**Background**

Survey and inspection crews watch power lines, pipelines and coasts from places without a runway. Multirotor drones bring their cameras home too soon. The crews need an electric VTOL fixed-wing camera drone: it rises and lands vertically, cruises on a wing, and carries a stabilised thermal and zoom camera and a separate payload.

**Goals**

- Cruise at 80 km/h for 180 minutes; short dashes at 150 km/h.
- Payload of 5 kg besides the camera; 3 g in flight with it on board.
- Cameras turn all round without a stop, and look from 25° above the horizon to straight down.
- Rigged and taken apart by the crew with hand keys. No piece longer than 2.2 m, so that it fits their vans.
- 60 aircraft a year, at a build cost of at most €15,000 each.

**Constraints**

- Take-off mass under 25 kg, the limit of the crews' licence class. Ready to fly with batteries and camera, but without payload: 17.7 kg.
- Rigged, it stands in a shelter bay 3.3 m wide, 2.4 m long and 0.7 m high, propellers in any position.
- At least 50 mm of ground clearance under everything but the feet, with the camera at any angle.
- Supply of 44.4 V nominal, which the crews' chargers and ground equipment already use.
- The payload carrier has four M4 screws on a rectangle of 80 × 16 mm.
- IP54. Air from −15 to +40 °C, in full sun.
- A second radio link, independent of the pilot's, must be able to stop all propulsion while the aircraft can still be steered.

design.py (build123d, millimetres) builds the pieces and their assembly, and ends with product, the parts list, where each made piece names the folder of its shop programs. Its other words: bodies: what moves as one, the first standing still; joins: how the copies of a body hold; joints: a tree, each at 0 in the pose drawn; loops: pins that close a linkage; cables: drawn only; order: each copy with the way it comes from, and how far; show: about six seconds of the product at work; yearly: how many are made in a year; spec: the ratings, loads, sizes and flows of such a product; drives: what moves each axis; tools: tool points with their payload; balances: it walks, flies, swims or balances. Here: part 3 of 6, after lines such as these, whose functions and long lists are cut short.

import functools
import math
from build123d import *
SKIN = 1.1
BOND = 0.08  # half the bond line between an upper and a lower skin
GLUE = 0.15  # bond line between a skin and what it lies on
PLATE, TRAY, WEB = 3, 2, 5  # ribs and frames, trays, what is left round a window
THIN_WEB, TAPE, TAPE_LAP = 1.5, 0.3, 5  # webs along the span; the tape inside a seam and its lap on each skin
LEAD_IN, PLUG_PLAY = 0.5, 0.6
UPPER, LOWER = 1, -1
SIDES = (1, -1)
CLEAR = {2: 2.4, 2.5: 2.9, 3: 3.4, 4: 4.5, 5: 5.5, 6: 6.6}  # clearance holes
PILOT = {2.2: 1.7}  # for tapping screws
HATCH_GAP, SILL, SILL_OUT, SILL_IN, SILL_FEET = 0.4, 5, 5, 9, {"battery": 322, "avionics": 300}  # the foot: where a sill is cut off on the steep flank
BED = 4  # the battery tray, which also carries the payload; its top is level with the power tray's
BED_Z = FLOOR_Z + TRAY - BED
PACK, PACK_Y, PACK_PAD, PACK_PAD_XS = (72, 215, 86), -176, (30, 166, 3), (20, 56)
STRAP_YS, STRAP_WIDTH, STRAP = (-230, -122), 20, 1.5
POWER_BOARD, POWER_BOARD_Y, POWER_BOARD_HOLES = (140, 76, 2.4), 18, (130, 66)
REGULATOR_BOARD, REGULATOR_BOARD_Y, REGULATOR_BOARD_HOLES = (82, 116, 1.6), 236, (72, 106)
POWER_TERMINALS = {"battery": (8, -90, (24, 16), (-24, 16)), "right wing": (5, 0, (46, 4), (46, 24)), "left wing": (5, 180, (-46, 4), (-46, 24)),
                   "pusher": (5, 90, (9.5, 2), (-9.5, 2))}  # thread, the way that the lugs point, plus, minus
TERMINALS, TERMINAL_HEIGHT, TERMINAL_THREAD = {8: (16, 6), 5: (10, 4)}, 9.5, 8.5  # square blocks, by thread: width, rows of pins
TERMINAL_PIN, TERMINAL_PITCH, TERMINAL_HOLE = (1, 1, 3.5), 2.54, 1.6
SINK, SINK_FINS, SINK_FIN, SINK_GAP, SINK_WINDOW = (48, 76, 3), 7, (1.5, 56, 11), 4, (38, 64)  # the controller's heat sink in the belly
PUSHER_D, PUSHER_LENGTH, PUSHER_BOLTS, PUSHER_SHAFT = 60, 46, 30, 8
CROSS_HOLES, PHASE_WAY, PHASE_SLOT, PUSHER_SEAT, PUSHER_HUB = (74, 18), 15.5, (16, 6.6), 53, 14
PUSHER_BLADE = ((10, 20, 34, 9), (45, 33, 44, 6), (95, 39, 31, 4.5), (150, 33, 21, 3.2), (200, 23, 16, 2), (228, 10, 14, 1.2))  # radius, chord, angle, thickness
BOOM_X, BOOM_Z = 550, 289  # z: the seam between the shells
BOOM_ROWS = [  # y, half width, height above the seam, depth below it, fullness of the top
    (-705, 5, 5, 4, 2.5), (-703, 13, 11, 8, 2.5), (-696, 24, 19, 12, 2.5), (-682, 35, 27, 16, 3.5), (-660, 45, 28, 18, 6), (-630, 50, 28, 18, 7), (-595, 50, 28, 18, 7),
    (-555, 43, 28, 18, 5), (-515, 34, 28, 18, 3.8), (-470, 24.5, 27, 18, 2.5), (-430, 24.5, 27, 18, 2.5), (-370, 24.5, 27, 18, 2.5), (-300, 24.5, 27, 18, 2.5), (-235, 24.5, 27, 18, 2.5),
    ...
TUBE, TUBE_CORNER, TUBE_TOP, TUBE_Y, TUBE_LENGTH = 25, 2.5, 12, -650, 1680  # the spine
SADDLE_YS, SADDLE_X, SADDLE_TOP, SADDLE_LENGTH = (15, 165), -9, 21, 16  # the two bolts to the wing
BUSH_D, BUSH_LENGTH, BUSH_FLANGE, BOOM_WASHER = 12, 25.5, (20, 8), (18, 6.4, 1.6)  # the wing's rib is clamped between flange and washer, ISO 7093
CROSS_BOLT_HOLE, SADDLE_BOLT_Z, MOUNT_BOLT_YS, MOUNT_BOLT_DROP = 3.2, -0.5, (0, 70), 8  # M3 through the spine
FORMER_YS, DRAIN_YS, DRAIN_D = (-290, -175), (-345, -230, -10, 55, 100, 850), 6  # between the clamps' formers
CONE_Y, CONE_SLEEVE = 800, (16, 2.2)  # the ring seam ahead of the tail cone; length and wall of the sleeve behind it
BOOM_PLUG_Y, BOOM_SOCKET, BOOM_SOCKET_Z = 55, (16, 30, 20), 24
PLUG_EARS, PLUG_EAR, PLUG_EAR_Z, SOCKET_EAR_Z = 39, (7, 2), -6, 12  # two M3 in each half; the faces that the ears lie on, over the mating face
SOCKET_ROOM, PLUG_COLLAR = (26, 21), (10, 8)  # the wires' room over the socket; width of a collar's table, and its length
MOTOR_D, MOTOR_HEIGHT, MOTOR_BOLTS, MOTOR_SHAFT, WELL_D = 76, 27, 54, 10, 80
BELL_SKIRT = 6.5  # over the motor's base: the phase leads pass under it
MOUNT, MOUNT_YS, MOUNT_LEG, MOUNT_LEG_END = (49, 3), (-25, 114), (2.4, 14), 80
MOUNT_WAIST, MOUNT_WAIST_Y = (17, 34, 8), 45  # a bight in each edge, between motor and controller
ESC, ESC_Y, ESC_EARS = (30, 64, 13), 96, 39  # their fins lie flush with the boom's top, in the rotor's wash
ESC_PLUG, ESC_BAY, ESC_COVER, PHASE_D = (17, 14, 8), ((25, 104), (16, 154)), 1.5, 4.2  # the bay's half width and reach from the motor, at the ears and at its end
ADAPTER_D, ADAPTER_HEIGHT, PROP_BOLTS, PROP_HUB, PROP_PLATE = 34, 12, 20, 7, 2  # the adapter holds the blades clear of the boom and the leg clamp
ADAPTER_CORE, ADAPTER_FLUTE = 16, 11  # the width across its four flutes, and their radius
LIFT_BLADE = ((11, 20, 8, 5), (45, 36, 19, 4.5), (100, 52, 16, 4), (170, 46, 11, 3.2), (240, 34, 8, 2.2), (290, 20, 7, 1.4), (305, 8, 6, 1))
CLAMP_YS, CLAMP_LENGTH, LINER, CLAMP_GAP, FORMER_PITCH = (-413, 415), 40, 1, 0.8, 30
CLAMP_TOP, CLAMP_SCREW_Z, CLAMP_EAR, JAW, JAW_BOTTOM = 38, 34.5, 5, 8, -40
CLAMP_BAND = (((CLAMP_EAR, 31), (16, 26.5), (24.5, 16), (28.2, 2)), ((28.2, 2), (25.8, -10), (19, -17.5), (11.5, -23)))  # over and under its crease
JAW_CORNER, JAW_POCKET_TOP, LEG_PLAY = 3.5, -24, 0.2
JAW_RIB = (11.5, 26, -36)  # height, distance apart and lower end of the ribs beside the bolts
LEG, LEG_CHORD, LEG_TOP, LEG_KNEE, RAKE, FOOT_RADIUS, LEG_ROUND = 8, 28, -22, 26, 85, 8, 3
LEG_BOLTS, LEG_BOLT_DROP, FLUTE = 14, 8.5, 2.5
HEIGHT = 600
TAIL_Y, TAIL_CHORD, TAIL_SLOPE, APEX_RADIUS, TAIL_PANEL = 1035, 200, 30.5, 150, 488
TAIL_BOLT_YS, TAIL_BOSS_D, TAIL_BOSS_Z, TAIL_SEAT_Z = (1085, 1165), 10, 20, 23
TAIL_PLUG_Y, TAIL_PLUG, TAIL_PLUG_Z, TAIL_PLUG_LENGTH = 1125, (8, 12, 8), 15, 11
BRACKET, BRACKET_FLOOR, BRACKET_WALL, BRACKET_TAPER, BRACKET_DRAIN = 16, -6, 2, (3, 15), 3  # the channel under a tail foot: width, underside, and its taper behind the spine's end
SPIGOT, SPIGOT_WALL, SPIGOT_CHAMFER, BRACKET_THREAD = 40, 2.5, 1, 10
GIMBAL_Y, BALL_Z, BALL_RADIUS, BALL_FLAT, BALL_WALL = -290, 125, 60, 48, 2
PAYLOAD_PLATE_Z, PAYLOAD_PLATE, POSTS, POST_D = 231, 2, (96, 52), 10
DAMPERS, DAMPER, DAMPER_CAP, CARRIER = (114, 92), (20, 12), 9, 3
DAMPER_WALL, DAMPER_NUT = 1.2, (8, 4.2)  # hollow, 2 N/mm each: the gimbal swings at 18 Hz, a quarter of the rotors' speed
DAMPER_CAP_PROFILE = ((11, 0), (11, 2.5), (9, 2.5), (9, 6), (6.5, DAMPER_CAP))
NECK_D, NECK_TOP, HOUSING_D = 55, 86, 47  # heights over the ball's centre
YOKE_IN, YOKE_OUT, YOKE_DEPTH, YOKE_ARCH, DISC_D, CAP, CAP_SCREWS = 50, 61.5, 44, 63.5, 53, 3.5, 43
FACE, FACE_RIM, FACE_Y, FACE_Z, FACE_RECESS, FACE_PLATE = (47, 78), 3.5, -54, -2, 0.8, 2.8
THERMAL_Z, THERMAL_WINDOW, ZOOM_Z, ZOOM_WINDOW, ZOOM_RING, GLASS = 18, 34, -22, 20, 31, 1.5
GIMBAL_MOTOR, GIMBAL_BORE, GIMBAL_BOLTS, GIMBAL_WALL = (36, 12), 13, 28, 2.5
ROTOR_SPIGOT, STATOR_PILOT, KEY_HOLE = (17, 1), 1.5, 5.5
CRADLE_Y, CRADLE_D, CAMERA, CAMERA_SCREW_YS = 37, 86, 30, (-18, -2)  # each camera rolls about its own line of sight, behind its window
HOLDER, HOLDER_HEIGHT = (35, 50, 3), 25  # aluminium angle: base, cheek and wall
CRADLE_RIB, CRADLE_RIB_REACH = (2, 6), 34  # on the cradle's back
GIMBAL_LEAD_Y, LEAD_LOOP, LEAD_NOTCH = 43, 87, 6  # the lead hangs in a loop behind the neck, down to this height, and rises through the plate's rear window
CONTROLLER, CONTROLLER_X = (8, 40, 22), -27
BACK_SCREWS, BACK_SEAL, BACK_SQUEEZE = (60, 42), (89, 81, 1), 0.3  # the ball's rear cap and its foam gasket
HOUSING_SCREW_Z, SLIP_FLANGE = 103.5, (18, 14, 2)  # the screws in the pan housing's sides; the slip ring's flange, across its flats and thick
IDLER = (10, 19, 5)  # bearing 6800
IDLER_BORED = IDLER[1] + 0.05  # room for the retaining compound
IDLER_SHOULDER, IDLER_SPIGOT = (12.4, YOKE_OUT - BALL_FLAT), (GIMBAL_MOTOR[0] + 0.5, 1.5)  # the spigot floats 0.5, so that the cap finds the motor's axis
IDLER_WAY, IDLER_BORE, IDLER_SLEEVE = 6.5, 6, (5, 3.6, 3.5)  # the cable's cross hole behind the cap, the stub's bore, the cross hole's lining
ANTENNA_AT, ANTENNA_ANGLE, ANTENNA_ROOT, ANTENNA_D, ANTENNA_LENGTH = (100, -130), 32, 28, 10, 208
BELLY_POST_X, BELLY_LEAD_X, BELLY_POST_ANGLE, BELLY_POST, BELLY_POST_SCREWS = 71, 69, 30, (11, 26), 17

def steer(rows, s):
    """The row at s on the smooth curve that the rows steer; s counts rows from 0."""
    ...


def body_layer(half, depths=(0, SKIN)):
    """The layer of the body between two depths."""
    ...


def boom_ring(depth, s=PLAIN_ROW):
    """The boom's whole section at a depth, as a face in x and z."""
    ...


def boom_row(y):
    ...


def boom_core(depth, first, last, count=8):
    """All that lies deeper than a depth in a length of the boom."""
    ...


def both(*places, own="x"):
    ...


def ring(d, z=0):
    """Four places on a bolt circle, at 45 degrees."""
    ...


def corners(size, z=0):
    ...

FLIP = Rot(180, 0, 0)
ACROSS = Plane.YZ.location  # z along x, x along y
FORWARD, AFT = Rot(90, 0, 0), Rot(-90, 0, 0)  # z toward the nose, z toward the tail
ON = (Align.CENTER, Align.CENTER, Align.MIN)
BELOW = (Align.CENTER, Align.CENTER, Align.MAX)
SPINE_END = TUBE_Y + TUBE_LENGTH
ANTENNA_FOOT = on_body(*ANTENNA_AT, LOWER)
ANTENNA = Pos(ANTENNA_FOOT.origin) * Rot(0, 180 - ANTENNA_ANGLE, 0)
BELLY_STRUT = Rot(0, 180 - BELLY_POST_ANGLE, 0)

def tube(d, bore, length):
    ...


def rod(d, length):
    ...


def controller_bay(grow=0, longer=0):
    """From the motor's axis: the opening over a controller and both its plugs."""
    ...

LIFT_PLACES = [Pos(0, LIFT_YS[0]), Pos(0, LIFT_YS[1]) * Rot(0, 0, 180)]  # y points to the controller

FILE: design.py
def controller_cover(place):
    """Flush with the boom's top, round the controller's fins; its bar holds the phase leads down, clear of the motor's bell."""
    ends = sorted((place * Pos(0, y)).position.Y for y in (20, ESC_BAY[1][1] + 6))
    seat = TUBE_TOP + MOUNT[1]
    with BuildPart() as room:
        add(boom_core(ESC_COVER, *ends))
        with Locations(place * Pos(0, ESC_Y, seat + 2)), GridLocations(ESC_EARS, 0, 2, 1):
            Box(11, 10, 30, align=ON, mode=Mode.SUBTRACT)
        with Locations(place * Pos(0, WELL_D / 2 + 3, seat + PHASE_D)):
            Box(5 * PHASE_D, 3, 30, align=ON, mode=Mode.SUBTRACT)
    with BuildPart() as cover:
        add(boom_core(0, *ends))
        add(room.part, mode=Mode.SUBTRACT)
        with BuildSketch(Plane.XY.offset(seat)), Locations(place):
            add(controller_bay(-2 * HATCH_GAP))
            Circle(WELL_D / 2, mode=Mode.SUBTRACT)
            with Locations((0, ESC_Y)):
                RectangleRounded(ESC[0] + 2 * HATCH_GAP, ESC[1] + 2 * HATCH_GAP, 3, mode=Mode.SUBTRACT)
        extrude(amount=30, mode=Mode.INTERSECT)
        with Locations(place * Pos(0, ESC_Y, seat + 5)), GridLocations(ESC_EARS, 0, 2, 1):
            Cylinder(CLEAR[3] / 2, 10, mode=Mode.SUBTRACT)
            Cylinder(3.1, 30, align=ON, mode=Mode.SUBTRACT)
    return cover.part


def make_front_controller_cover():
    return controller_cover(LIFT_PLACES[0])


def make_rear_controller_cover():
    return controller_cover(LIFT_PLACES[1])


def spine_section(grow=0):
    with BuildSketch() as square:
        with Locations((0, TUBE_TOP - TUBE / 2)):
            RectangleRounded(TUBE + 2 * grow, TUBE + 2 * grow, TUBE_CORNER + min(grow, 0))
    return square.sketch


CROSS_BOLTS = [*[Pos(0, y, SADDLE_BOLT_Z) for y in SADDLE_YS], *[Pos((place * Pos(0, y, TUBE_TOP - MOUNT_BOLT_DROP)).position) for place in LIFT_PLACES for y in MOUNT_BOLT_YS]]


def make_boom_spine():
    with BuildPart() as spine:
        with BuildSketch(Plane.XZ):
            add(spine_section())
            add(spine_section(-1), mode=Mode.SUBTRACT)
        extrude(amount=-TUBE_LENGTH)
        with Locations(*[Pos(0, -TUBE_Y, 0) * place * ACROSS for place in CROSS_BOLTS]):
            Cylinder(CROSS_BOLT_HOLE / 2, 2 * TUBE, mode=Mode.SUBTRACT)
        with Locations((0, BOOM_PLUG_Y - TUBE_Y, TUBE_TOP)):
            Cylinder(4, 6, mode=Mode.SUBTRACT)  # way for the ruddervator's lead
    return spine.part


def inside_tape(y):
    """Half the width that the tapes leave free."""
    return steer(BOOM_ROWS, boom_row(y))[1] - SKIN - TAPE - 1


def make_boom_former():
    """Bonded into the shell, it slides on the spine; a controller's plug passes its notch."""
    with BuildPart() as former:
        with BuildSketch():
            add(boom_ring(SKIN + GLUE))
            Rectangle(2 * inside_tape(FORMER_YS[0]), HEIGHT, mode=Mode.INTERSECT)
            add(spine_section(GLUE), mode=Mode.SUBTRACT)
            with Locations((0, TUBE_TOP)):
                RectangleRounded(ESC_PLUG[0] + 2, 2 * ESC_PLUG[2] + 3, 2, mode=Mode.SUBTRACT)
        extrude(amount=PLATE / 2, both=True)
    return former.part


def make_plug_collar():
    """Two of them carry the boom's plug, and are the only tie between shell and spine: from here the shell grows freely both ways."""
    top = BOOM_SOCKET_Z + PLUG_EAR_Z
    with BuildPart() as collar:
        with BuildSketch(Plane.XZ):
            add(boom_ring(SKIN + GLUE))
            with Locations((0, TUBE_TOP + 2.5)):
                Rectangle(2 * inside_tape(BOOM_PLUG_Y), HEIGHT, align=(Align.CENTER, Align.MAX), mode=Mode.INTERSECT)
            with Locations((SADDLE_X, top)):
                Rectangle(PLUG_COLLAR[0], top - TUBE_TOP, align=(Align.CENTER, Align.MAX))
            add(spine_section(GLUE), mode=Mode.SUBTRACT)
            with GridLocations(TUBE + 9.5, 0, 2, 1):
                SlotOverall(14, 5, rotation=90, mode=Mode.SUBTRACT)
        extrude(amount=PLUG_COLLAR[1] / 2, both=True)
        with Locations((SADDLE_X, 0, top)):
            Cylinder(2, top - TUBE_TOP + 1, align=BELOW, mode=Mode.SUBTRACT)
    return collar.part


def make_cone_sleeve():
    """It backs the ring seam, and guides shell and tail cone along the spine."""
    length, wall = CONE_SLEEVE
    ends = CONE_Y - length / 2, CONE_Y + length / 2
    with BuildPart() as sleeve:
        add(boom_core(SKIN + GLUE, *ends, 3))
        for way in (-1, 1):
            add(boom_core(SKIN + GLUE + wall, CONE_Y + way, CONE_Y + way * (length / 2 + 1), 3), mode=Mode.SUBTRACT)
        with BuildSketch():
            Polygon(*[(side * inside_tape(y), y) for side in SIDES for y in (ends[0] - 1, ends[1] + 1)[::side]], align=None)
        extrude(amount=60, both=True, mode=Mode.INTERSECT)
        with BuildSketch(Plane.XZ.offset(-CONE_Y)):
            add(spine_section(GLUE))
        extrude(amount=length, both=True, mode=Mode.SUBTRACT)
    return sleeve.part


SADDLE_HALF, MOUNT_HALF = TUBE / 2 + 2.7, TUBE / 2 + BOND + MOUNT_LEG[0]


def make_saddle_block():
    """A collar on the spine, with a table for the bush's whole flange."""
    wide, low, table = SADDLE_HALF, TUBE_TOP + 2.5, (SADDLE_X - BUSH_FLANGE[0] / 2, SADDLE_X + BUSH_FLANGE[0] / 2)
    with BuildPart() as block:
        with BuildSketch(Plane.XZ) as side:
            Polygon((-wide, low - TUBE - 4.7), (wide, low - TUBE - 4.7), (wide, low), (table[1], low), (table[1], SADDLE_TOP), (table[0], SADDLE_TOP), (table[0], low), (-wide, low - 6), align=None)
            fillet(side.vertices().group_by(Axis.Y)[0] + [v for v in side.vertices() if abs(v.X - wide) < 0.01 and abs(v.Y - low) < 0.01], 4.7)
            fillet([v for v in side.vertices() if math.dist((v.X, v.Y), (table[1], low)) < 0.01 or math.dist((v.X, v.Y), (-wide, low - 6)) < 0.01], 2.2)
            add(spine_section(BOND), mode=Mode.SUBTRACT)
        extrude(amount=SADDLE_LENGTH / 2, both=True)
        with Locations((SADDLE_X, 0, SADDLE_TOP)):
            Cylinder(3, SADDLE_TOP - TUBE_TOP + 2.5, align=BELOW, mode=Mode.SUBTRACT)  # M6
        with Locations(Pos(0, 0, SADDLE_BOLT_Z) * ACROSS):
            Cylinder(CROSS_BOLT_HOLE / 2, 2 * TUBE, mode=Mode.SUBTRACT)
    return block.part


def make_motor_mount():
    """A saddle that is bolted through the spine; its tail is the controller's heat spreader."""
    length, middle = MOUNT_YS[1] - MOUNT_YS[0], sum(MOUNT_YS) / 2
    with BuildPart() as mount:
        with BuildSketch():
            with Locations((0, middle)):
                RectangleRounded(MOUNT[0], length, 4)
            with Locations((0, MOUNT_WAIST_Y)), GridLocations(MOUNT[0], 0, 2, 1):
                RectangleRounded(*MOUNT_WAIST, mode=Mode.SUBTRACT)
            with Locations(*ring(MOTOR_BOLTS)):
                Circle(CLEAR[4] / 2, mode=Mode.SUBTRACT)
            Circle(6, mode=Mode.SUBTRACT)
            with Locations((0, ESC_Y)), GridLocations(ESC_EARS, 0, 2, 1):
                Circle(1.5, mode=Mode.SUBTRACT)  # M3
        extrude(amount=MOUNT[1])
        with Locations((0, (MOUNT_YS[0] + MOUNT_LEG_END) / 2)), GridLocations(TUBE + 2 * BOND + MOUNT_LEG[0], 0, 2, 1):
            Box(MOUNT_LEG[0], MOUNT_LEG_END - MOUNT_YS[0], MOUNT_LEG[1], align=BELOW)
        with Locations(*[Pos(0, y, -MOUNT_BOLT_DROP) * ACROSS for y in MOUNT_BOLT_YS]):
            Cylinder(CROSS_BOLT_HOLE / 2, 2 * TUBE, mode=Mode.SUBTRACT)
    return mount.part


SPIGOT_HALF, SPIGOT_Z = TUBE / 2 - 1 - BOND, TUBE_TOP - TUBE / 2
BRACKET_BOSSES, BRACKET_PLUG = [y - SPINE_END for y in TAIL_BOLT_YS], TAIL_PLUG_Y - SPINE_END
BRACKET_BAYS = ((-10, BRACKET_BOSSES[0] - 7), (BRACKET_BOSSES[0] + 7, BRACKET_PLUG - 9), (BRACKET_PLUG + 9, BRACKET_BOSSES[1] - 7))
BRACKET_POCKETS = [  # from, to, width, floor, corner radius: the spigot's, the channel's bays, the plug's seat
    (-SPIGOT - 8, -3, 2 * (SPIGOT_HALF - SPIGOT_WALL), SPIGOT_Z - SPIGOT_HALF + SPIGOT_WALL, 3.5),
    *[(first, last, BRACKET - 2 * BRACKET_WALL, BRACKET_FLOOR + BRACKET_WALL, 3.5) for first, last in BRACKET_BAYS],
    (BRACKET_PLUG - TAIL_PLUG[1] / 2 - 0.5, BRACKET_PLUG + TAIL_PLUG[1] / 2 + 0.5, TAIL_PLUG[0] + 0.2, TAIL_PLUG_Z - TAIL_PLUG_LENGTH, 1.6)]
BRACKET_DRAINS = [(last - 5, 0) for _, last in BRACKET_BAYS]


def bracket_plan(spigot=True):
    """The tail bracket's outline, or that of the channel alone, whose front end stops on the spine."""
    edge = [(-SPIGOT, SPIGOT_HALF), (BRACKET_TAPER[0], SPIGOT_HALF), (BRACKET_TAPER[1], BRACKET / 2)] if spigot else [(0, BRACKET / 2)]
    edge += [(BRACKET_BOSSES[1], BRACKET / 2)]
    with BuildSketch() as plan:
        Polygon(*[(x, -y) for x, y in edge], *edge[::-1], align=None)
        if spigot:
            fillet([v for v in plan.vertices() if abs(v.X - BRACKET_TAPER[1]) < 0.01], 10)
        with Locations((BRACKET_BOSSES[1], 0)):
            Circle(BRACKET / 2)
    return plan.sketch


def bracket_pocket(first, last, width, floor, radius):
    with BuildSketch(Plane.XY.offset(floor)) as plan, Locations(((first + last) / 2, 0)):
        RectangleRounded(last - first, width, radius)
    return plan.sketch

def make_tail_bracket():
    """An aluminium channel that is bonded into the spine and carries the tail's two bosses; x runs aft from the spine's end"""
    with BuildPart() as bracket:
        with BuildSketch(Plane.YZ.offset(-SPIGOT)) as end, Locations((0, SPIGOT_Z)):
            Rectangle(2 * SPIGOT_HALF, 2 * SPIGOT_HALF)
            chamfer(end.vertices(), SPIGOT_CHAMFER)
        extrude(amount=SPIGOT + BRACKET_BOSSES[1] + BRACKET)
        extrude(bracket_plan(), TUBE, both=True, mode=Mode.INTERSECT)
        with Locations((BRACKET_TAPER[0], 0, BRACKET_FLOOR)):
            Box(TAIL_CHORD, TUBE, TUBE, align=(Align.MIN, Align.CENTER, Align.MAX), mode=Mode.SUBTRACT)
        extrude(bracket_plan(spigot=False), TUBE_TOP)
        with Locations(*[(x, 0, TAIL_BOSS_Z) for x in BRACKET_BOSSES]):
            Cylinder(TAIL_BOSS_D / 2, TAIL_BOSS_Z, align=BELOW)
            chamfer(bracket.edges().group_by(Axis.Z)[-1], LEAD_IN)
            Cylinder(2, BRACKET_THREAD, align=BELOW, mode=Mode.SUBTRACT)  # M4
        for pocket in BRACKET_POCKETS:
            extrude(bracket_pocket(*pocket), TUBE, mode=Mode.SUBTRACT)
        with Locations(*BRACKET_DRAINS):
            Cylinder(BRACKET_DRAIN / 2, TUBE, mode=Mode.SUBTRACT)
    return bracket.part


def make_lift_motor_base():
    with BuildPart() as base:
        with BuildSketch():
            Circle(MOTOR_BOLTS / 2 + 5)
            with Locations(*ring(MOTOR_BOLTS)):
                Circle(2, mode=Mode.SUBTRACT)  # M4
            with PolarLocations(20, 4):
                Circle(6, mode=Mode.SUBTRACT)
        extrude(amount=5)
        Cylinder(12, 19.5, align=ON)  # the tube for the two ball bearings
        Cylinder(MOTOR_SHAFT / 2 + 0.03, 20, align=ON, mode=Mode.SUBTRACT)
    return base.part


def windings(d, hub, low, high, teeth):
    with BuildPart() as stator:
        with BuildSketch(Plane.XY.offset(low)):
            Circle(d / 2)
            Circle(hub / 2, mode=Mode.SUBTRACT)
            with PolarLocations(d / 2, teeth):
                Rectangle(d / 2.5, 1.6, mode=Mode.SUBTRACT)
        extrude(amount=high - low)
    return stator.part


def make_lift_motor_windings():
    with BuildPart() as stator:
        add(windings(MOTOR_D - 8, 24, 7, MOTOR_HEIGHT - 3.2, 24))
        with Locations((0, 0, 19)):
            Cylinder(18, 10, align=ON, mode=Mode.SUBTRACT)
    return stator.part


def make_lift_motor_bell():
    with BuildPart() as bell:
        with BuildSketch(Plane.XY.offset(BELL_SKIRT)):
            Circle(MOTOR_D / 2)
            Circle(MOTOR_D / 2 - 3.6, mode=Mode.SUBTRACT)  # steel ring with its magnets
        extrude(amount=MOTOR_HEIGHT - BELL_SKIRT)
        with BuildSketch(Plane.XY.offset(MOTOR_HEIGHT - 9)):
            Circle(MOTOR_D)
            Circle(MOTOR_D / 2 - 0.6, mode=Mode.SUBTRACT)
        extrude(amount=1, mode=Mode.SUBTRACT)  # the seam between ring and lid
        with Locations((0, 0, MOTOR_HEIGHT - 3.9)), PolarLocations(MOTOR_D / 2, 12):
            Box(12, 12, 2.6, mode=Mode.SUBTRACT)  # cooling slots
        with BuildSketch(Plane.XY.offset(MOTOR_HEIGHT)):
            Circle(MOTOR_D / 2 - 1)
            with PolarLocations(25.5, 6, 30):
                RectangleRounded(13, 17, 4, mode=Mode.SUBTRACT)
        extrude(amount=-2.6)
        with Locations((0, 0, MOTOR_HEIGHT)):
            Cylinder(16, 7, align=BELOW)
            with Locations(*ring(PROP_BOLTS)):
                Cylinder(1.5, 7, align=BELOW, mode=Mode.SUBTRACT)  # M3
        with Locations((0, 0, 1)):
            Cylinder(MOTOR_SHAFT / 2 - 0.02, MOTOR_HEIGHT + ADAPTER_HEIGHT + PROP_HUB - 2, align=ON)
    return bell.part


def hub_holes():
    with BuildSketch() as holes:
        Circle(MOTOR_SHAFT / 2)
        with Locations(*ring(PROP_BOLTS)):
            Circle(CLEAR[3] / 2)
    return holes.sketch


def make_propeller_adapter():
    with BuildPart() as adapter:
        with BuildSketch() as plan:
            Circle(ADAPTER_D / 2)
            with PolarLocations(ADAPTER_CORE / 2 + ADAPTER_FLUTE, 4):
                Circle(ADAPTER_FLUTE, mode=Mode.SUBTRACT)
            fillet(plan.vertices(), 1)
            add(hub_holes(), mode=Mode.SUBTRACT)
        extrude(amount=ADAPTER_HEIGHT)
    return adapter.part


def make_propeller_plate():
    with BuildPart() as plate:
        with BuildSketch():
            Circle(PROP_BOLTS / 2 + 5)
            add(hub_holes(), mode=Mode.SUBTRACT)
        extrude(amount=PROP_PLATE)
    return plate.part


def propeller(blade, hub_d, hub, holes):
    """Two blades along y; turning anticlockwise, seen from +z, they pull toward +z."""
    with BuildPart() as one:
        for radius, chord, angle, thickness in blade:
            with BuildSketch(Plane.XZ.offset(-radius)), Locations((0, hub / 2)):
                Ellipse(chord / 2, thickness / 2, rotation=-angle)
        loft()
    with BuildPart() as prop:
        Cylinder(hub_d / 2, hub, align=ON)
        with PolarLocations(0, 2):
            add(one.part)
        extrude(holes, hub, mode=Mode.SUBTRACT)
    return prop.part


@functools.cache
def make_anticlockwise_propeller():
    return propeller(LIFT_BLADE, ADAPTER_D - 2, PROP_HUB, hub_holes())


def make_clockwise_propeller():
    return mirror(make_anticlockwise_propeller(), Plane.YZ)


def make_motor_controller():
    with BuildPart() as case:
        with BuildSketch():
            RectangleRounded(ESC[0], ESC[1], 3)
        extrude(amount=ESC[2])
        with Locations((0, 0, ESC[2])), GridLocations(4, 0, 6, 1):
            Box(1.8, ESC[1] - 10, 4, mode=Mode.SUBTRACT)  # cooling fins
        with BuildSketch():
            SlotCenterToCenter(ESC_EARS, 8)
            with GridLocations(ESC_EARS, 0, 2, 1):
                Circle(CLEAR[3] / 2, mode=Mode.SUBTRACT)
        extrude(amount=2)
    return case.part


def make_controller_plug():
    """On the controller's end face, y = 0."""
    with BuildPart() as housing:
        Box(*ESC_PLUG, align=(Align.CENTER, Align.MIN, Align.MIN))
        chamfer(housing.edges().filter_by(Axis.Y).group_by(Axis.Z)[-1], 2)  # its key
    return housing.part


def make_clamp_liner():
    with BuildPart() as liner:
        with BuildSketch(Plane.XZ):
            add(boom_ring(-LINER))
            add(boom_ring(0), mode=Mode.SUBTRACT)
        extrude(amount=CLAMP_LENGTH / 2 - 1, both=True)
    return liner.part


CLAMP_SCREW = Pos(CLAMP_EAR, 12, CLAMP_SCREW_Z) * ACROSS
LEG_BOLT = Pos(0, LEG_BOLTS / 2, LEG_TOP - LEG_BOLT_DROP) * ACROSS


def make_clamp_half():
    """Two of them, one turned half round, close on the boom and on the leg's tang."""
    part_line, (rib, between, rib_end) = CLAMP_GAP / 2, JAW_RIB
    with BuildPart() as clamp:
        with BuildSketch(Plane.XZ) as side:
            with BuildLine():
                for points in CLAMP_BAND:
                    Spline(*points)
                Polyline(CLAMP_BAND[1][-1], (rib, rib_end), (JAW, JAW_BOTTOM), (part_line, JAW_BOTTOM), (part_line, CLAMP_TOP), (CLAMP_EAR, CLAMP_TOP), CLAMP_BAND[0][0])
            make_face()
            fillet([v for v in side.vertices() for end in (CLAMP_BAND[0][0], CLAMP_BAND[1][-1]) if math.dist((v.X, v.Y), end) < 0.01], 5.5)
            add(boom_ring(-LINER + 0.1), mode=Mode.SUBTRACT)
        extrude(amount=CLAMP_LENGTH / 2, both=True)
        with BuildSketch(Plane.YZ.offset(JAW)), Locations((0, JAW_POCKET_TOP)):
            RectangleRounded(between, 40, JAW_CORNER, align=(Align.CENTER, Align.MAX))
        extrude(amount=rib, mode=Mode.SUBTRACT)
        with BuildSketch(Plane.YZ), Locations((0, LEG_TOP)):
            RectangleRounded(LEG_CHORD + LEG_PLAY, 40, JAW_CORNER, align=(Align.CENTER, Align.MAX))
        extrude(amount=LEG / 2, mode=Mode.SUBTRACT)
        with Locations(LEG_BOLT, Rot(0, 0, 180) * LEG_BOLT):
            Cylinder(CLEAR[4] / 2, 4 * JAW, mode=Mode.SUBTRACT)
        with Locations(CLAMP_SCREW):
            Cylinder(CLEAR[3] / 2, 4 * CLAMP_EAR, mode=Mode.SUBTRACT)
            Cylinder(3, 30, align=ON, mode=Mode.SUBTRACT)
        with Locations(Rot(0, 0, 180) * CLAMP_SCREW):
            Cylinder(1.5, 8 * CLAMP_EAR, mode=Mode.SUBTRACT)  # M3
    return clamp.part


def taper(a, radius_a, b, radius_b):
    """Two circles and the tangents between them."""
    a, b = Vector(a), Vector(b)
    way, lean = (b - a).normalized(), math.degrees(math.acos((radius_a - radius_b) / (b - a).length))
    left, right = way.rotate(Axis.Z, lean), way.rotate(Axis.Z, -lean)
    with BuildSketch() as shape:
        with BuildLine():
            ThreePointArc(a + left * radius_a, a - way * radius_a, a + right * radius_a)
            Line(a + right * radius_a, b + right * radius_b)
            ThreePointArc(b + right * radius_b, b + way * radius_b, b + left * radius_b)
            Line(b + left * radius_b, a + left * radius_a)
        make_face()
    return shape.sketch


def leg_line(f):
    """A point on the blade's centre line, from the knee at 0 to the foot at 1."""
    return RAKE * f, -LEG_KNEE + (LEG_KNEE + FOOT_RADIUS - BOOM_Z - LEG_TOP) * f


def leg_outline():
    with BuildSketch() as shape:
        add(taper(leg_line(0), LEG_CHORD / 2, leg_line(1), FOOT_RADIUS))
        Rectangle(LEG_CHORD, LEG_KNEE, align=(Align.CENTER, Align.MAX))
        fillet(shape.vertices().group_by(Axis.Y)[-1], LEG_ROUND + 1)
        fillet([v for v in shape.vertices() if abs(v.X - LEG_CHORD / 2) < 0.01 and v.Y < -LEG_KNEE / 2], 12)
    return shape.sketch


def leg_flute():
    return taper(leg_line(0.05), 8.5, leg_line(0.94), 3.5)


def make_leg():
    with BuildPart() as leg:
        extrude(leg_outline(), LEG / 2, both=True)
        fillet(leg.edges().group_by(Axis.Z)[0] + leg.edges().group_by(Axis.Z)[-1], LEG_ROUND)
        for side in SIDES:
            extrude(Pos(0, 0, side * LEG / 2) * leg_flute(), FLUTE, dir=(0, 0, -side), mode=Mode.SUBTRACT)
        with Locations((0, -LEG_BOLT_DROP)), GridLocations(LEG_BOLTS, 0, 2, 1):
            Cylinder(CLEAR[4] / 2, LEG, mode=Mode.SUBTRACT)
    return leg.part


# ======== Pusher

def make_motor_cross():
    with BuildPart() as cross_:
        with BuildSketch() as plan:
            Circle(PUSHER_BOLTS / 2 + 7)
            RectangleRounded(CROSS_HOLES[0] + 13, CROSS_HOLES[1] + 13, 6.5)
            fillet([v for v in plan.vertices() if abs(math.hypot(v.X, v.Y) - PUSHER_BOLTS / 2 - 7) < 0.01], 4)
            with Locations(*ring(PUSHER_BOLTS), *corners(CROSS_HOLES)):
                Circle(CLEAR[4] / 2, mode=Mode.SUBTRACT)
            Circle(6, mode=Mode.SUBTRACT)
            with Locations((0, PHASE_WAY)):  # open below, so that the phase leads lie in with their plug on
                SlotOverall(*PHASE_SLOT, mode=Mode.SUBTRACT)
                Rectangle(PHASE_SLOT[0], PUSHER_D, align=(Align.CENTER, Align.MIN), mode=Mode.SUBTRACT)
        extrude(amount=PLATE)
    return cross_.part


def make_phase_sleeve():
    """It lines the slot for the three phase leads."""
    with BuildPart() as sleeve:
        with BuildSketch():
            SlotOverall(PHASE_SLOT[0] - 0.1, PHASE_SLOT[1] - 0.1)
            SlotOverall(PHASE_SLOT[0] - 2, PHASE_SLOT[1] - 2, mode=Mode.SUBTRACT)
        extrude(amount=PLATE)
    return sleeve.part


def make_heat_sink():
    """Its plate is bonded inside the belly and carries the pusher's controller; the fins stand out in the airstream, toward +z."""
    with BuildPart() as sink:
        with BuildSketch():
            RectangleRounded(*SINK[:2], 5)
            with GridLocations(ESC_EARS, 0, 2, 1):
                Circle(1.5, mode=Mode.SUBTRACT)  # M3
        extrude(amount=-SINK[2])
        with GridLocations(SINK_FIN[0] + SINK_GAP, 0, SINK_FINS, 1):
            Box(*SINK_FIN, align=ON)
    return sink.part


def make_pusher_motor_base():
    with BuildPart() as base:
        Cylinder(PUSHER_BOLTS / 2 + 7, 6, align=ON)
        Cylinder(10, PUSHER_LENGTH - 6, align=ON)
        Cylinder(PUSHER_SHAFT / 2 + 0.03, PUSHER_LENGTH, align=ON, mode=Mode.SUBTRACT)
        with Locations(*ring(PUSHER_BOLTS)):
            Cylinder(2, 6, align=ON, mode=Mode.SUBTRACT)  # M4
        with BuildSketch(), Locations((0, PHASE_WAY)):
            SlotOverall(*PHASE_SLOT)  # the phase leads leave the windings here
        extrude(amount=6, mode=Mode.SUBTRACT)
    return base.part


def make_pusher_motor_windings():
    return windings(PUSHER_D - 8, 20, 8, PUSHER_LENGTH - 6, 12)


def make_pusher_motor_bell():
    with BuildPart() as bell:
        with Locations((0, 0, 6.5)):
            Cylinder(PUSHER_D / 2, PUSHER_LENGTH - 6.5, align=ON)
        chamfer(bell.edges().group_by(Axis.Z)[-1], 2)
        Cylinder(PUSHER_D / 2 - 3.6, PUSHER_LENGTH - 4, align=ON, mode=Mode.SUBTRACT)
        with Locations((0, 0, PUSHER_LENGTH)), PolarLocations(21, 8):
            Cylinder(4.5, 10, mode=Mode.SUBTRACT)
        with Locations((0, 0, PUSHER_LENGTH)):
            Cylinder(11, PUSHER_SEAT - PUSHER_LENGTH, align=ON)  # knurled drive collar
        with Locations((0, 0, 1)):
            Cylinder(PUSHER_SHAFT / 2, PUSHER_SEAT + PUSHER_HUB + 13, align=ON)  # M8 at its end
    return bell.part


def make_pusher_propeller():
    """Seen from behind it turns anticlockwise, which tightens its nut, and drives the air aft."""
    return mirror(propeller(PUSHER_BLADE, 30, PUSHER_HUB, Face(Wire.make_circle(PUSHER_SHAFT / 2 + 0.05))), Plane.YZ)


# ======== Gimbal: the pieces stand about the ball's centre, the turned ones about their own axis

PAN_MOTOR = Pos(0, 0, NECK_TOP + GIMBAL_MOTOR[1]) * FLIP
TILT_MOTOR = Pos(YOKE_OUT, 0, 0) * Rot(0, -90, 0)
ROLL_MOTOR = Pos(0, CRADLE_Y, 0) * FORWARD  # about a camera's line of sight
SIGHTS = [Pos(0, 0, THERMAL_Z), Pos(0, 0, ZOOM_Z)]
HOUSING_SCREWS = both(Pos(HOUSING_D / 2, 0, HOUSING_SCREW_Z) * ACROSS)
CAPS = [Pos(YOKE_OUT, 0, 0) * Rot(0, 90, 0), Pos(-YOKE_OUT, 0, 0) * Rot(0, -90, 0)]
CARRIER_TOP = PAYLOAD_PLATE_Z - DAMPER[1] - BALL_Z
CAP_SEAT, CAP_SCREW_SEAT = 2, 1.6  # what is left under the screws' heads
CAP_BEVEL = (3, 1.5)  # radial and axial


def make_gimbal_post():
    with BuildPart() as post:
        Cylinder(POST_D / 2, BED_Z - PAYLOAD_PLATE_Z - PAYLOAD_PLATE, align=ON)
        chamfer(post.edges().filter_by(GeomType.CIRCLE), 0.5)
        Cylinder(1.5, 60, mode=Mode.SUBTRACT)  # M3
    return post.part


def make_payload_plate():
    with BuildPart() as plate:
        with BuildSketch() as plan:
            RectangleRounded(DAMPERS[0] + 22, DAMPERS[1] + 22, 11)
            RectangleRounded(2 * BELLY_POST_X + 16, BELLY_POST_SCREWS + 16, 7)
            fillet([v for v in plan.vertices() if abs(abs(v.X) - DAMPERS[0] / 2 - 11) < 0.01 and abs(v.Y) < DAMPERS[1] / 4], 3)
            Circle(HOUSING_D / 2 + 4, mode=Mode.SUBTRACT)
            with GridLocations(0, DAMPERS[1] - 6, 1, 2):
                SlotOverall(76, 15, mode=Mode.SUBTRACT)
            with GridLocations(POSTS[0], 0, 2, 1):
                SlotOverall(32, 22, rotation=90, mode=Mode.SUBTRACT)
            with Locations(*corners(DAMPERS)):
                Circle(CLEAR[4] / 2, mode=Mode.SUBTRACT)
            with Locations(*corners(POSTS)):
                Circle(CLEAR[3] / 2, mode=Mode.SUBTRACT)
            with Locations(*corners((2 * BELLY_POST_X, BELLY_POST_SCREWS))):
                Circle(CLEAR[2] / 2, mode=Mode.SUBTRACT)
            with GridLocations(2 * BELLY_POST_X, 0, 2, 1):
                Circle(4.5, mode=Mode.SUBTRACT)
        extrude(amount=PAYLOAD_PLATE)
    return plate.part


def make_damper():
    """A thin silicone wall between two nuts; its ends roll like diaphragms."""
    with BuildPart() as buffer:
        Cylinder(DAMPER[0] / 2, DAMPER[1], align=ON)
        fillet(buffer.edges().filter_by(GeomType.CIRCLE), 1.2)
        with Locations((0, 0, DAMPER[1] / 2)):
            Cylinder(DAMPER[0] / 2 - DAMPER_WALL, DAMPER[1] - 2 * DAMPER_WALL, mode=Mode.SUBTRACT)
        with Locations(Location(), Pos(0, 0, DAMPER[1]) * FLIP):
            Cylinder(DAMPER_NUT[0] / 2, DAMPER_NUT[1], align=ON)
            Cylinder(2, DAMPER_NUT[1], align=ON, mode=Mode.SUBTRACT)  # M4
    return buffer.part


def make_damper_cap():
    with BuildPart() as cap:
        with BuildSketch(Plane.XZ):
            Polygon((CLEAR[4] / 2, 0), *DAMPER_CAP_PROFILE, (CLEAR[4] / 2, DAMPER_CAP), align=None)
        revolve(axis=Axis.Z)
    return cap.part


def make_gimbal_carrier():
    """Four braced arms from the dampers to the pan motor's housing."""
    bottom, lid, top = CARRIER_TOP - CARRIER, NECK_TOP + GIMBAL_MOTOR[1], PAYLOAD_PLATE_Z + PAYLOAD_PLATE - BALL_Z
    reach = math.hypot(*DAMPERS) / 2
    with BuildPart() as carrier:
        with BuildSketch(Plane.XY.offset(bottom)):
            for place in corners(DAMPERS):
                add(taper((0, 0), 16, place.position, DAMPER[0] / 2 + 1))
        extrude(amount=CARRIER)
        for place in corners(DAMPERS):
            with BuildSketch(Plane((0, 0, 0), x_dir=place.position, z_dir=place.position.cross(Vector(0, 0, 1)))):
                Polygon((20, top - 4), (20, top - 9), (reach - 30, CARRIER_TOP - 1), (reach - 14, CARRIER_TOP - 1), (28, top - 4), align=None)
            extrude(amount=2, both=True)
        with Locations((0, 0, bottom)):
            Cylinder(HOUSING_D / 2, top - bottom, align=ON)
            Cylinder(GIMBAL_MOTOR[0] / 2 + 1.5, lid - bottom - 3, align=ON, mode=Mode.SUBTRACT)
            Cylinder(GIMBAL_MOTOR[0] / 2 + 0.1, lid - bottom, align=ON, mode=Mode.SUBTRACT)  # the stator's pilot
        with Locations(*HOUSING_SCREWS):
            Cylinder(CLEAR[2] / 2, 6, mode=Mode.SUBTRACT)
        with Locations((0, 0, lid + GIMBAL_WALL)):
            Cylinder(HOUSING_D / 2 - 2, 20, align=ON, mode=Mode.SUBTRACT)
            Box(LEAD_NOTCH, HOUSING_D, 20, align=(Align.CENTER, Align.MIN, Align.MIN), mode=Mode.SUBTRACT)  # the lead is bedded in silicone here, ahead of its loop
        with BuildSketch():
            Circle(GIMBAL_BORE / 2)
            with Locations(*ring(GIMBAL_BOLTS)):
                Circle(CLEAR[2.5] / 2)
            with Locations(*corners(DAMPERS)):
                Circle(CLEAR[4] / 2)
            with Locations((0, -GIMBAL_BOLTS / 2)):
                Circle(2)  # way for the motor's lead
        extrude(amount=top, mode=Mode.SUBTRACT)
    return carrier.part


def make_gimbal_stator():
    with BuildPart() as stator:
        Cylinder(GIMBAL_MOTOR[0] / 2, 3.8, align=ON)
        Cylinder(11, 8, align=ON)
        Cylinder(GIMBAL_BORE / 2, 8, align=ON, mode=Mode.SUBTRACT)
        with Locations(*ring(GIMBAL_BOLTS)):
            Cylinder(1.25, 3.8, align=ON, mode=Mode.SUBTRACT)  # M2.5
    return stator.part


def make_gimbal_rotor():
    with BuildPart() as rotor:
        with Locations((0, 0, GIMBAL_MOTOR[1])):
            Cylinder(GIMBAL_MOTOR[0] / 2, GIMBAL_MOTOR[1] - 4.2, align=BELOW)
            Cylinder(ROTOR_SPIGOT[0] / 2, ROTOR_SPIGOT[1], align=ON)
            chamfer(rotor.edges().group_by(Axis.Z)[-1], 0.3)
            Cylinder(GIMBAL_BORE / 2, 2 * GIMBAL_MOTOR[1], mode=Mode.SUBTRACT)
            with Locations(*ring(GIMBAL_BOLTS)):
                Cylinder(1.25, 4, align=BELOW, mode=Mode.SUBTRACT)  # M2.5
        Cylinder(11.03, 8.05, align=ON, mode=Mode.SUBTRACT)
    return rotor.part


def make_slip_ring():
    """Its flange's underside lies on z = 0."""
    with BuildPart() as capsule:
        Cylinder(SLIP_FLANGE[0] / 2, SLIP_FLANGE[2], align=ON)
        Box(SLIP_FLANGE[1], SLIP_FLANGE[0], SLIP_FLANGE[2], align=ON, mode=Mode.INTERSECT)
        Cylinder(GIMBAL_BORE / 2 - 0.25, 14, align=BELOW)
        with Locations((0, 0, -14)):
            Cylinder(2.53, 6, align=ON, mode=Mode.SUBTRACT)
    return capsule.part


def make_slip_ring_rotor():
    with BuildPart() as stub:
        with Locations((0, 0, -8.05)):
            Cylinder(2.5, 9.5, align=BELOW)
    return stub.part


def make_slip_ring_bridge():
    """Held by the two screws in the housing's sides, it keeps the slip ring down and from turning, and lets it float."""
    floor = NECK_TOP + GIMBAL_MOTOR[1] + GIMBAL_WALL
    with BuildPart() as bridge:
        with BuildSketch(Plane.XY.offset(floor)):
            Rectangle(HOUSING_D, 8)
            Circle(HOUSING_D / 2 - 2.1, mode=Mode.INTERSECT)
            Circle(SLIP_FLANGE[0] / 2 + 0.5)
            Circle(6.5, mode=Mode.SUBTRACT)
        extrude(amount=2 * (HOUSING_SCREW_Z - floor))
        with Locations((0, 0, floor)):
            Box(SLIP_FLANGE[1] + 0.3, HOUSING_D, SLIP_FLANGE[2] + 0.1, align=ON, mode=Mode.SUBTRACT)
        with Locations(*HOUSING_SCREWS):
            Cylinder(PILOT[2.2] / 2, 12, align=BELOW, mode=Mode.SUBTRACT)
    return bridge.part


DRIVE_SLEEVE = (7, 4.9, 3)  # silicone: it turns the slip ring's stub without loading its bearing


def make_drive_sleeve():
    return tube(*DRIVE_SLEEVE)


def arch(inside, outside, shoulder, top, foot=0):
    """The yoke's outline from the front, or that of the groove in it."""
    spring = math.sqrt(inside[1] ** 2 - inside[0] ** 2)
    with BuildSketch(Plane.XZ) as shape:
        with BuildLine():
            Polyline((-inside[0], spring), (-inside[0], foot), (-outside, foot), (-outside, shoulder))
            RadiusArc((-outside, shoulder), (-NECK_D / 2 + 1, top), 95)
            Line((-NECK_D / 2 + 1, top), (NECK_D / 2 - 1, top))
            RadiusArc((NECK_D / 2 - 1, top), (outside, shoulder), 95)
            Polyline((outside, shoulder), (outside, foot), (inside[0], foot), (inside[0], spring))
            ThreePointArc((inside[0], spring), (0, inside[1]), (-inside[0], spring))
        make_face()
    return shape.sketch


def make_yoke():
    with BuildPart() as yoke:
        extrude(arch((YOKE_IN, YOKE_ARCH), YOKE_OUT, 42, 76), YOKE_DEPTH / 2, both=True)
        fillet([e for face in yoke.faces().filter_by(Axis.Y) for e in face.edges() if e.center().Z > 1], 2)
        with Locations((0, 0, NECK_TOP)):
            Cylinder(NECK_D / 2, 15, align=BELOW)
            Cylinder(21, 4, align=ON)
            Cylinder(GIMBAL_MOTOR[0] / 2 + 0.15, 5, align=ON, mode=Mode.SUBTRACT)
        with Locations(*CAPS):
            Cylinder(DISC_D / 2, YOKE_OUT - YOKE_IN, align=BELOW)
            Cylinder(GIMBAL_MOTOR[0] / 2 + 0.75, YOKE_OUT - YOKE_IN, align=BELOW, mode=Mode.SUBTRACT)
            with Locations(*ring(CAP_SCREWS)):
                Cylinder(PILOT[2.2] / 2, 9.5, align=BELOW, mode=Mode.SUBTRACT)
        for depth, foot in ((YOKE_DEPTH - 8, DISC_D / 2 + 2), (8, 10)):  # the groove that lightens it, and the cables' way into the discs
            extrude(arch((YOKE_IN - 2, YOKE_ARCH - 3), YOKE_OUT - 2, 41, 73.5, foot), depth / 2, both=True, mode=Mode.SUBTRACT)
        with Locations((0, 0, NECK_TOP - GIMBAL_WALL)):
            Cylinder(17.5, 25, align=BELOW, mode=Mode.SUBTRACT)
            Cylinder(ROTOR_SPIGOT[0] / 2 + 2, 2, align=BELOW)
            Cylinder(DRIVE_SLEEVE[0] / 2, 2 * GIMBAL_WALL, mode=Mode.SUBTRACT)
            with Locations(*ring(GIMBAL_BOLTS)):
                Cylinder(CLEAR[2.5] / 2, GIMBAL_WALL, align=ON, mode=Mode.SUBTRACT)
        with Locations((0, 0, NECK_TOP)):
            Cylinder(ROTOR_SPIGOT[0] / 2 + 0.1, ROTOR_SPIGOT[1] + 0.2, align=BELOW, mode=Mode.SUBTRACT)
    return yoke.part


def cap_holes(motor):
    """A cap's counterbored holes: place of the seat, hole, counterbore."""
    return [(place, CLEAR[2], 4.5) for place in ring(CAP_SCREWS, CAP_SCREW_SEAT)] + [(place, CLEAR[2.5], 5) for place in ring(GIMBAL_BOLTS, CAP_SEAT) if motor]


def yoke_cap(motor):
    with BuildPart() as cap:
        Cylinder(DISC_D / 2, CAP, align=ON)
        with Locations((0, 0, CAP)):
            Cylinder(DISC_D, CAP_BEVEL[1], align=BELOW, mode=Mode.SUBTRACT)
            Cone(DISC_D / 2, DISC_D / 2 - CAP_BEVEL[0], CAP_BEVEL[1], align=BELOW)
        for place, hole, bore in cap_holes(motor):
            with Locations(place):
                Cylinder(hole / 2, 2 * CAP, mode=Mode.SUBTRACT)
                Cylinder(bore / 2, CAP, align=ON, mode=Mode.SUBTRACT)
    return cap.part


def make_tilt_cap():
    with BuildPart() as cap:
        add(yoke_cap(True))
        Cylinder(GIMBAL_BORE / 2 - 0.025, STATOR_PILOT, align=BELOW)
        chamfer(cap.edges().group_by(Axis.Z)[0], 0.4)
    return cap.part


def make_cable_sleeve():
    return tube(IDLER_SLEEVE[0] - 0.04, *IDLER_SLEEVE[1:])


def make_idler_cap():
    neck, shoulder = IDLER_SHOULDER
    with BuildPart() as cap:
        add(yoke_cap(False))
        Cylinder(IDLER_SPIGOT[0] / 2, IDLER_SPIGOT[1], align=BELOW)
        Cylinder(neck / 2, shoulder, align=BELOW)
        Cylinder(IDLER[0] / 2 - 0.01, shoulder + IDLER[2], align=BELOW)
        chamfer(cap.edges().group_by(Axis.Z)[0], 0.4)
        with Locations((0, 0, -2.5)):
            Cylinder(IDLER_BORE / 2, 20, align=BELOW, mode=Mode.SUBTRACT)
        with Locations(Pos(0, 0, -IDLER_WAY) * ACROSS):
            Cylinder(IDLER_SLEEVE[0] / 2, 8, align=ON, mode=Mode.SUBTRACT)
    return cap.part


def make_idler_inner_ring():
    return tube(12.9, IDLER[0], IDLER[2])


def make_idler_outer_ring():
    return tube(IDLER[1], 13, IDLER[2])


BACK_Y = CRADLE_Y + GIMBAL_WALL  # where the ball ends and its rear cap begins
BACK_SEATS = [Pos(0, BACK_Y + 2.6, 0) * AFT * place for place in corners(BACK_SCREWS)]
KEY_HOLES = [Pos(-BALL_FLAT, 0, 0) * Rot(0, -90, 0) * place for place in ring(GIMBAL_BOLTS)]
CHEEK_IN, CHEEK_OUT, HOLDER_Y = CAMERA / 2, CAMERA / 2 + HOLDER[2], CRADLE_Y - GIMBAL_MOTOR[1]
HOLDER_HEEL = Pos(CHEEK_OUT, HOLDER_Y) * Rot(0, 0, 180)  # from the line of sight
HOLDER_PILOT = ROLL_MOTOR * Pos(0, 0, GIMBAL_MOTOR[1] + HOLDER[2])
HOLDER_SCREWS = [*[HOLDER_PILOT * place for place in ring(GIMBAL_BOLTS)], *[Pos(CHEEK_OUT, y, 0) * ACROSS for y in CAMERA_SCREW_YS]]
WINDOW_SEAT, FACE_SEAT = FACE_Y + 2.6, FACE_Y + FACE_RECESS + FACE_PLATE


def stadium(y, grow):
    """The face's outline in a plane across the line of sight."""
    with BuildSketch(Plane.XZ.offset(-y)) as shape, Locations((0, FACE_Z)):
        SlotOverall(FACE[1] + 2 * grow, FACE[0] + 2 * grow, rotation=90)
    return shape.sketch


def make_ball():
    """One closed shell, with a rim for the face in front and a mouth for the cradle behind."""
    flange, ledge = YOKE_OUT - GIMBAL_MOTOR[1], FACE_SEAT + 1.5
    with BuildPart() as room:
        Sphere(BALL_RADIUS - BALL_WALL)
        with Locations((0, ledge, 0)):
            Box(2 * (BALL_FLAT - BALL_WALL), 200, 200, align=(Align.CENTER, Align.MIN, Align.CENTER), mode=Mode.INTERSECT)
        extrude(stadium(ledge, FACE_RIM - BALL_WALL), 20, dir=(0, 1, 0))
        for seat in BACK_SEATS:
            at = Vector(seat.position.X, seat.position.Z)
            extrude(Plane.XZ.offset(-BACK_Y - 1) * taper(at, 3.5, at * 2, 3.4), 14, dir=(0, -1, 0), mode=Mode.SUBTRACT)
    with BuildPart() as ball:
        Sphere(BALL_RADIUS)
        with Locations((0, FACE_Y, 0)):
            Box(2 * BALL_FLAT, BACK_Y - FACE_Y, 200, align=(Align.CENTER, Align.MIN, Align.CENTER), mode=Mode.INTERSECT)
        extrude(stadium(FACE_Y, FACE_RIM), 20, dir=(0, 1, 0))
        fillet(ball.faces().sort_by(Axis.Y)[0].outer_wire().edges(), 1.5)
        add(room.part, mode=Mode.SUBTRACT)
        extrude(stadium(FACE_Y, GLUE), FACE_SEAT + BOND - FACE_Y, dir=(0, 1, 0), mode=Mode.SUBTRACT)
        extrude(stadium(FACE_Y, -2), 10, dir=(0, 1, 0), mode=Mode.SUBTRACT)
        with Locations(Pos(0, CRADLE_Y, 0) * AFT):
            Cylinder(CRADLE_D / 2 + 0.15, 10, align=ON, mode=Mode.SUBTRACT)
        with Locations(*BACK_SEATS):
            Cylinder(PILOT[2.2] / 2, 14.5, align=BELOW, mode=Mode.SUBTRACT)
        with Locations(Pos(flange, 0, 0) * ACROSS):
            Cylinder(GIMBAL_MOTOR[0] / 2, 2, align=BELOW)
            Cylinder(ROTOR_SPIGOT[0] / 2 + 0.025, ROTOR_SPIGOT[1] + 0.2, align=BELOW, mode=Mode.SUBTRACT)
        with Locations(Pos(-BALL_FLAT, 0, 0) * ACROSS):
            Cylinder(IDLER[1] / 2 + 3.5, IDLER[2] + 1.5, align=ON)
            Cylinder(IDLER_BORED / 2, IDLER[2], align=ON, mode=Mode.SUBTRACT)
            Cylinder(IDLER[1] / 2 - 1.2, 10, align=ON, mode=Mode.SUBTRACT)
        with Locations(*[TILT_MOTOR * place for place in ring(GIMBAL_BOLTS, GIMBAL_MOTOR[1] + GIMBAL_WALL)]):
            Cylinder(CLEAR[2.5] / 2, 2 * GIMBAL_WALL, mode=Mode.SUBTRACT)
            Cylinder(KEY_HOLE / 2, 2 * BALL_RADIUS, align=ON, mode=Mode.SUBTRACT)  # the tilt screws' key comes through the far side
    return ball.part


def make_key_plug():
    with BuildPart() as bung:
        Cylinder(KEY_HOLE / 2 + 1, 0.8, align=ON)
        Cylinder(KEY_HOLE / 2 + 0.05, 3, align=BELOW)
        chamfer(bung.edges().group_by(Axis.Z)[0], LEAD_IN)
    return bung.part


def make_ball_back():
    """The rear cap: its bosses stop on the cradle when the gasket is squeezed."""
    land = BACK_Y + BACK_SEAL[2] - BACK_SQUEEZE
    with BuildPart() as room:
        Sphere(BALL_RADIUS - BALL_WALL)
        with Locations(AFT):
            Cylinder(BACK_SEAL[1] / 2, BALL_RADIUS, align=ON, mode=Mode.INTERSECT)
        with Locations(*BACK_SEATS):
            Cylinder(3.8, 40, mode=Mode.SUBTRACT)
    with BuildPart() as cap:
        Sphere(BALL_RADIUS)
        split(bisect_by=Plane.XZ.offset(-land), keep=Keep.BOTTOM)
        add(room.part, mode=Mode.SUBTRACT)
        with Locations(*BACK_SEATS):
            Cylinder(3.6, BACK_SEATS[0].position.Y - BACK_Y, align=BELOW)
            Cylinder(CLEAR[2] / 2, 10, mode=Mode.SUBTRACT)
            Cylinder(2.3, 20, align=ON, mode=Mode.SUBTRACT)
    return cap.part


def make_back_gasket():
    return tube(*BACK_SEAL)


def make_cradle():
    """It closes the ball's mouth, and carries both roll motors and, on a fin, the controller."""
    with BuildPart() as cradle:
        with Locations(Pos(0, CRADLE_Y, 0) * AFT):
            Cylinder(CRADLE_D / 2, GIMBAL_WALL, align=ON)
            chamfer(cradle.edges().group_by(Axis.Y)[0], LEAD_IN)
        with BuildSketch(Plane.XZ.offset(-BACK_Y)):
            with GridLocations(GIMBAL_MOTOR[0] / 2 - 1, 0, 3, 1):
                Rectangle(CRADLE_RIB[0], CRADLE_D)
            with Locations((0, THERMAL_Z), (0, (THERMAL_Z + ZOOM_Z) / 2), (0, ZOOM_Z)):
                Rectangle(BACK_SCREWS[0] - 10, CRADLE_RIB[0])
            Circle(CRADLE_RIB_REACH, mode=Mode.INTERSECT)
        extrude(amount=-CRADLE_RIB[1])
        with Locations((CONTROLLER_X + CONTROLLER[0] / 2 + BOND, CRADLE_Y, 0)):
            Box(2, CONTROLLER[1] - 8, CONTROLLER[2] - 6, align=(Align.MIN, Align.MAX, Align.CENTER))
        with Locations(*[sight * ROLL_MOTOR for sight in SIGHTS]):
            Cylinder(GIMBAL_BORE / 2 - 0.1, STATOR_PILOT, align=ON)
            with Locations(*ring(GIMBAL_BOLTS)):
                Cylinder(CLEAR[2.5] / 2, GIMBAL_WALL, align=BELOW, mode=Mode.SUBTRACT)
        with Locations(*BACK_SEATS):
            Cylinder(CLEAR[2] / 2, 20, mode=Mode.SUBTRACT)
    return cradle.part


def holder_holes():
    """About the angle's heel: each hole's place on the face that the screws bear on, and its diameter."""
    return [(HOLDER_HEEL.inverse() * place, d) for place, d in [(HOLDER_PILOT, ROTOR_SPIGOT[0] + 0.2), *[(screw_, CLEAR[2.5]) for screw_ in HOLDER_SCREWS]]]


def make_camera_holder():
    """A length of aluminium angle, about its heel: the base sits on the roll motor's spigot, and the camera is screwed against the cheek."""
    base, cheek, wall = HOLDER
    with BuildPart() as holder:
        with BuildSketch():
            Polygon((0, 0), (base, 0), (base, wall), (wall, wall), (wall, cheek), (0, cheek), align=None)
        extrude(amount=HOLDER_HEIGHT / 2, both=True)
        for place, d in holder_holes():
            with Locations(place):
                Cylinder(d / 2, wall, align=BELOW, mode=Mode.SUBTRACT)
    return holder.part


def make_ball_face():
    """The flat plate with both windows, bonded into the ball's rim."""
    with BuildPart() as face:
        extrude(stadium(FACE_SEAT, 0), FACE_PLATE, dir=(0, -1, 0))
        for z, d, y in ((THERMAL_Z, THERMAL_WINDOW + 0.3, WINDOW_SEAT), (THERMAL_Z, THERMAL_WINDOW - 3, FACE_SEAT), (ZOOM_Z, ZOOM_RING, FACE_Y + 1.5), (ZOOM_Z, ZOOM_WINDOW + 0.3, WINDOW_SEAT), (ZOOM_Z, ZOOM_WINDOW - 3, FACE_SEAT)):
            with Locations(Pos(0, y, z) * FORWARD):
                Cylinder(d / 2, 10, align=ON, mode=Mode.SUBTRACT)
    return face.part


def make_thermal_window():
    return rod(THERMAL_WINDOW, GLASS)


def make_zoom_window():
    return rod(ZOOM_WINDOW, GLASS)


def camera_module(front, rear, lens):
    with BuildPart() as module:
        with BuildSketch(Plane.XZ.offset(-rear)):
            RectangleRounded(CAMERA, CAMERA, 3)
        extrude(amount=rear - front)
        with Locations(Pos(0, FACE_Y + 5, 0) * AFT):
            Cylinder(lens / 2, front - FACE_Y - 5, align=ON)
            Cylinder(lens / 2 - 3, 1.5, align=ON, mode=Mode.SUBTRACT)
        with Locations(*[Pos(CHEEK_IN, y, 0) * ACROSS for y in CAMERA_SCREW_YS]):
            Cylinder(1.25, 4, align=BELOW, mode=Mode.SUBTRACT)  # M2.5
    return module.part


def make_thermal_camera():
    return camera_module(-24, 4, 28)


def make_zoom_camera():
    return camera_module(-36, 20, 24)


def make_gimbal_controller():
    return unit(CONTROLLER)


# ======== Antennas

ANTENNA_SCREWS = [Pos(-5.8, -5, z) * FORWARD for z in (ANTENNA_ROOT - 6, 7)]
ANTENNA_SOCKET = 5  # where the rod's stem ends


@functools.cache
def make_antenna_root():
    """z along the rod. Its spigot is bonded through the belly, and two screws draw the slit socket shut."""
    belly = Plane(ANTENNA.inverse() * ANTENNA_FOOT.location)
    with BuildPart() as root:
        with BuildSketch(Plane.XY.offset(-10)), Locations((-1, 0)):
            RectangleRounded(16, 15, 4)
        extrude(amount=ANTENNA_ROOT + 10)
        chamfer(root.edges().group_by(Axis.Z)[-1], 1)
        split(bisect_by=belly.offset(-2.5))
        add(ANTENNA.inverse() * body_layer(LOWER, (-BOND, 3.5)), mode=Mode.SUBTRACT)
        with Locations(belly.offset(1).location):
            Cylinder(4, 6, align=BELOW)
        with Locations(belly.offset(12).location):
            Cylinder(2, 20, align=BELOW, mode=Mode.SUBTRACT)  # way for the coaxial lead
        with Locations((0, 0, ANTENNA_SOCKET)):
            Cylinder(ANTENNA_D / 2 - 0.75, ANTENNA_ROOT, align=ON, mode=Mode.SUBTRACT)
        with Locations((-8, 0, ANTENNA_SOCKET - 1)):
            Box(10, 1, ANTENNA_ROOT, align=ON, mode=Mode.SUBTRACT)
        with Locations(*ANTENNA_SCREWS):
            Cylinder(PILOT[2.2] / 2, 40, mode=Mode.SUBTRACT)
            Cylinder(CLEAR[2] / 2, 10, mode=Mode.SUBTRACT)
            Cylinder(2.3, 10, align=ON, mode=Mode.SUBTRACT)
    return root.part


def make_left_antenna_root():
    return mirror(make_antenna_root(), Plane.YZ)

def make_antenna():
    stem, radius = ANTENNA_D / 2 - 0.77, ANTENNA_D / 2
    with BuildPart() as whip:
        with BuildSketch(Plane.XZ):
            Polygon((0, ANTENNA_SOCKET), (stem, ANTENNA_SOCKET), (stem, ANTENNA_ROOT), (radius, ANTENNA_ROOT), (radius - 0.5, ANTENNA_LENGTH - 22), (2, ANTENNA_LENGTH - 1), (0, ANTENNA_LENGTH), align=None)
        revolve(axis=Axis.Z)
    return whip.part


BELLY_WAY = 3.2  # the lead's bore lies beside the screw


def make_belly_post():
    """The short slanted post under the payload plate."""
    d, length = BELLY_POST
    with BuildPart() as post:
        with Locations(BELLY_STRUT):
            with Locations((0, 0, -6)):
                Cylinder(d / 2, length + 6, align=ON)
            with Locations((0, 0, length / 2)):
                Cylinder(d / 2 + 0.8, 5)
        split(bisect_by=Plane.XY, keep=Keep.BOTTOM)
        with BuildSketch():
            SlotCenterToCenter(BELLY_POST_SCREWS - 4, 14, rotation=90)
        extrude(amount=-3)
        with GridLocations(0, BELLY_POST_SCREWS, 1, 2):
            Cylinder(2.8, 9, align=BELOW)
            Cylinder(PILOT[2.2] / 2, 9, align=BELOW, mode=Mode.SUBTRACT)
        with Locations(BELLY_STRUT * Pos(0, 0, length)):
            Cylinder(PILOT[2.2] / 2, 7, align=BELOW, mode=Mode.SUBTRACT)
            with Locations((BELLY_WAY, 0)):
                Cylinder(1.2, 2 * length, align=BELOW, mode=Mode.SUBTRACT)
    return post.part


def make_blade_antenna():
    with BuildPart() as blade:
        Cylinder(7, 4, align=ON)
        fillet(blade.edges().group_by(Axis.Z)[-1], 2)
        with BuildSketch(Plane.XZ):
            add(taper((-4, 1.9), 1.9, (-21, 0), 1.5))
        extrude(amount=4, both=True)
        Cylinder(CLEAR[2] / 2, 4, align=ON, mode=Mode.SUBTRACT)
    return blade.part


# ======== Supply and avionics

def unit(size, radius=2):
    """A bought unit in its case."""
    with BuildPart() as case:
        with BuildSketch():
            RectangleRounded(size[0], size[1], radius)
        extrude(amount=size[2])
        chamfer(case.edges().group_by(Axis.Z)[-1], radius / 3)
    return case.part


def make_battery_pack():
    with BuildPart() as pack:
        Box(*PACK, align=ON)
        fillet(pack.edges().filter_by(Axis.Y), 4)
    return pack.part


def make_battery_strap():
    wide, high = 2 * PACK[0] + 1, BED + PACK_PAD[2] + PACK[2]
    with BuildPart() as strap:
        for grow, mode in ((STRAP, Mode.ADD), (0, Mode.SUBTRACT)):
            with BuildSketch(Plane.XZ) as loop, Locations((0, high / 2)):
                Rectangle(wide + 2 * grow, high + 2 * grow)
                fillet(loop.vertices().group_by(Axis.Y)[-1], 4 + grow)
            extrude(amount=STRAP_WIDTH / 2, both=True, mode=mode)
    return strap.part


def pin_field(d):
    rows = TERMINALS[d][1]
    return GridLocations(TERMINAL_PITCH, TERMINAL_PITCH, rows, rows)


def board(size, holes, terminals=()):
    with BuildPart() as bare:
        with BuildSketch():
            RectangleRounded(*size[:2], 3)
            with Locations(*corners(holes)):
                Circle(1.6, mode=Mode.SUBTRACT)
            for d, _, *poles in terminals:
                with Locations(*poles), pin_field(d):
                    Circle(TERMINAL_HOLE / 2, mode=Mode.SUBTRACT)
        extrude(amount=size[2])
    return bare.part


def make_power_board():
    return board(POWER_BOARD, POWER_BOARD_HOLES, POWER_TERMINALS.values())


def make_regulator_board():
    return board(REGULATOR_BOARD, REGULATOR_BOARD_HOLES)


def terminal(d):
    """A tapped block whose pins are soldered through the board."""
    with BuildPart() as block:
        Box(TERMINALS[d][0], TERMINALS[d][0], TERMINAL_HEIGHT, align=ON)
        with Locations((0, 0, TERMINAL_HEIGHT)):
            Cylinder(d / 2, TERMINAL_THREAD, align=BELOW, mode=Mode.SUBTRACT)
        with pin_field(d):
            Box(*TERMINAL_PIN, align=BELOW)
    return block.part


def make_battery_terminal():
    return terminal(8)


def make_motor_terminal():
    return terminal(5)
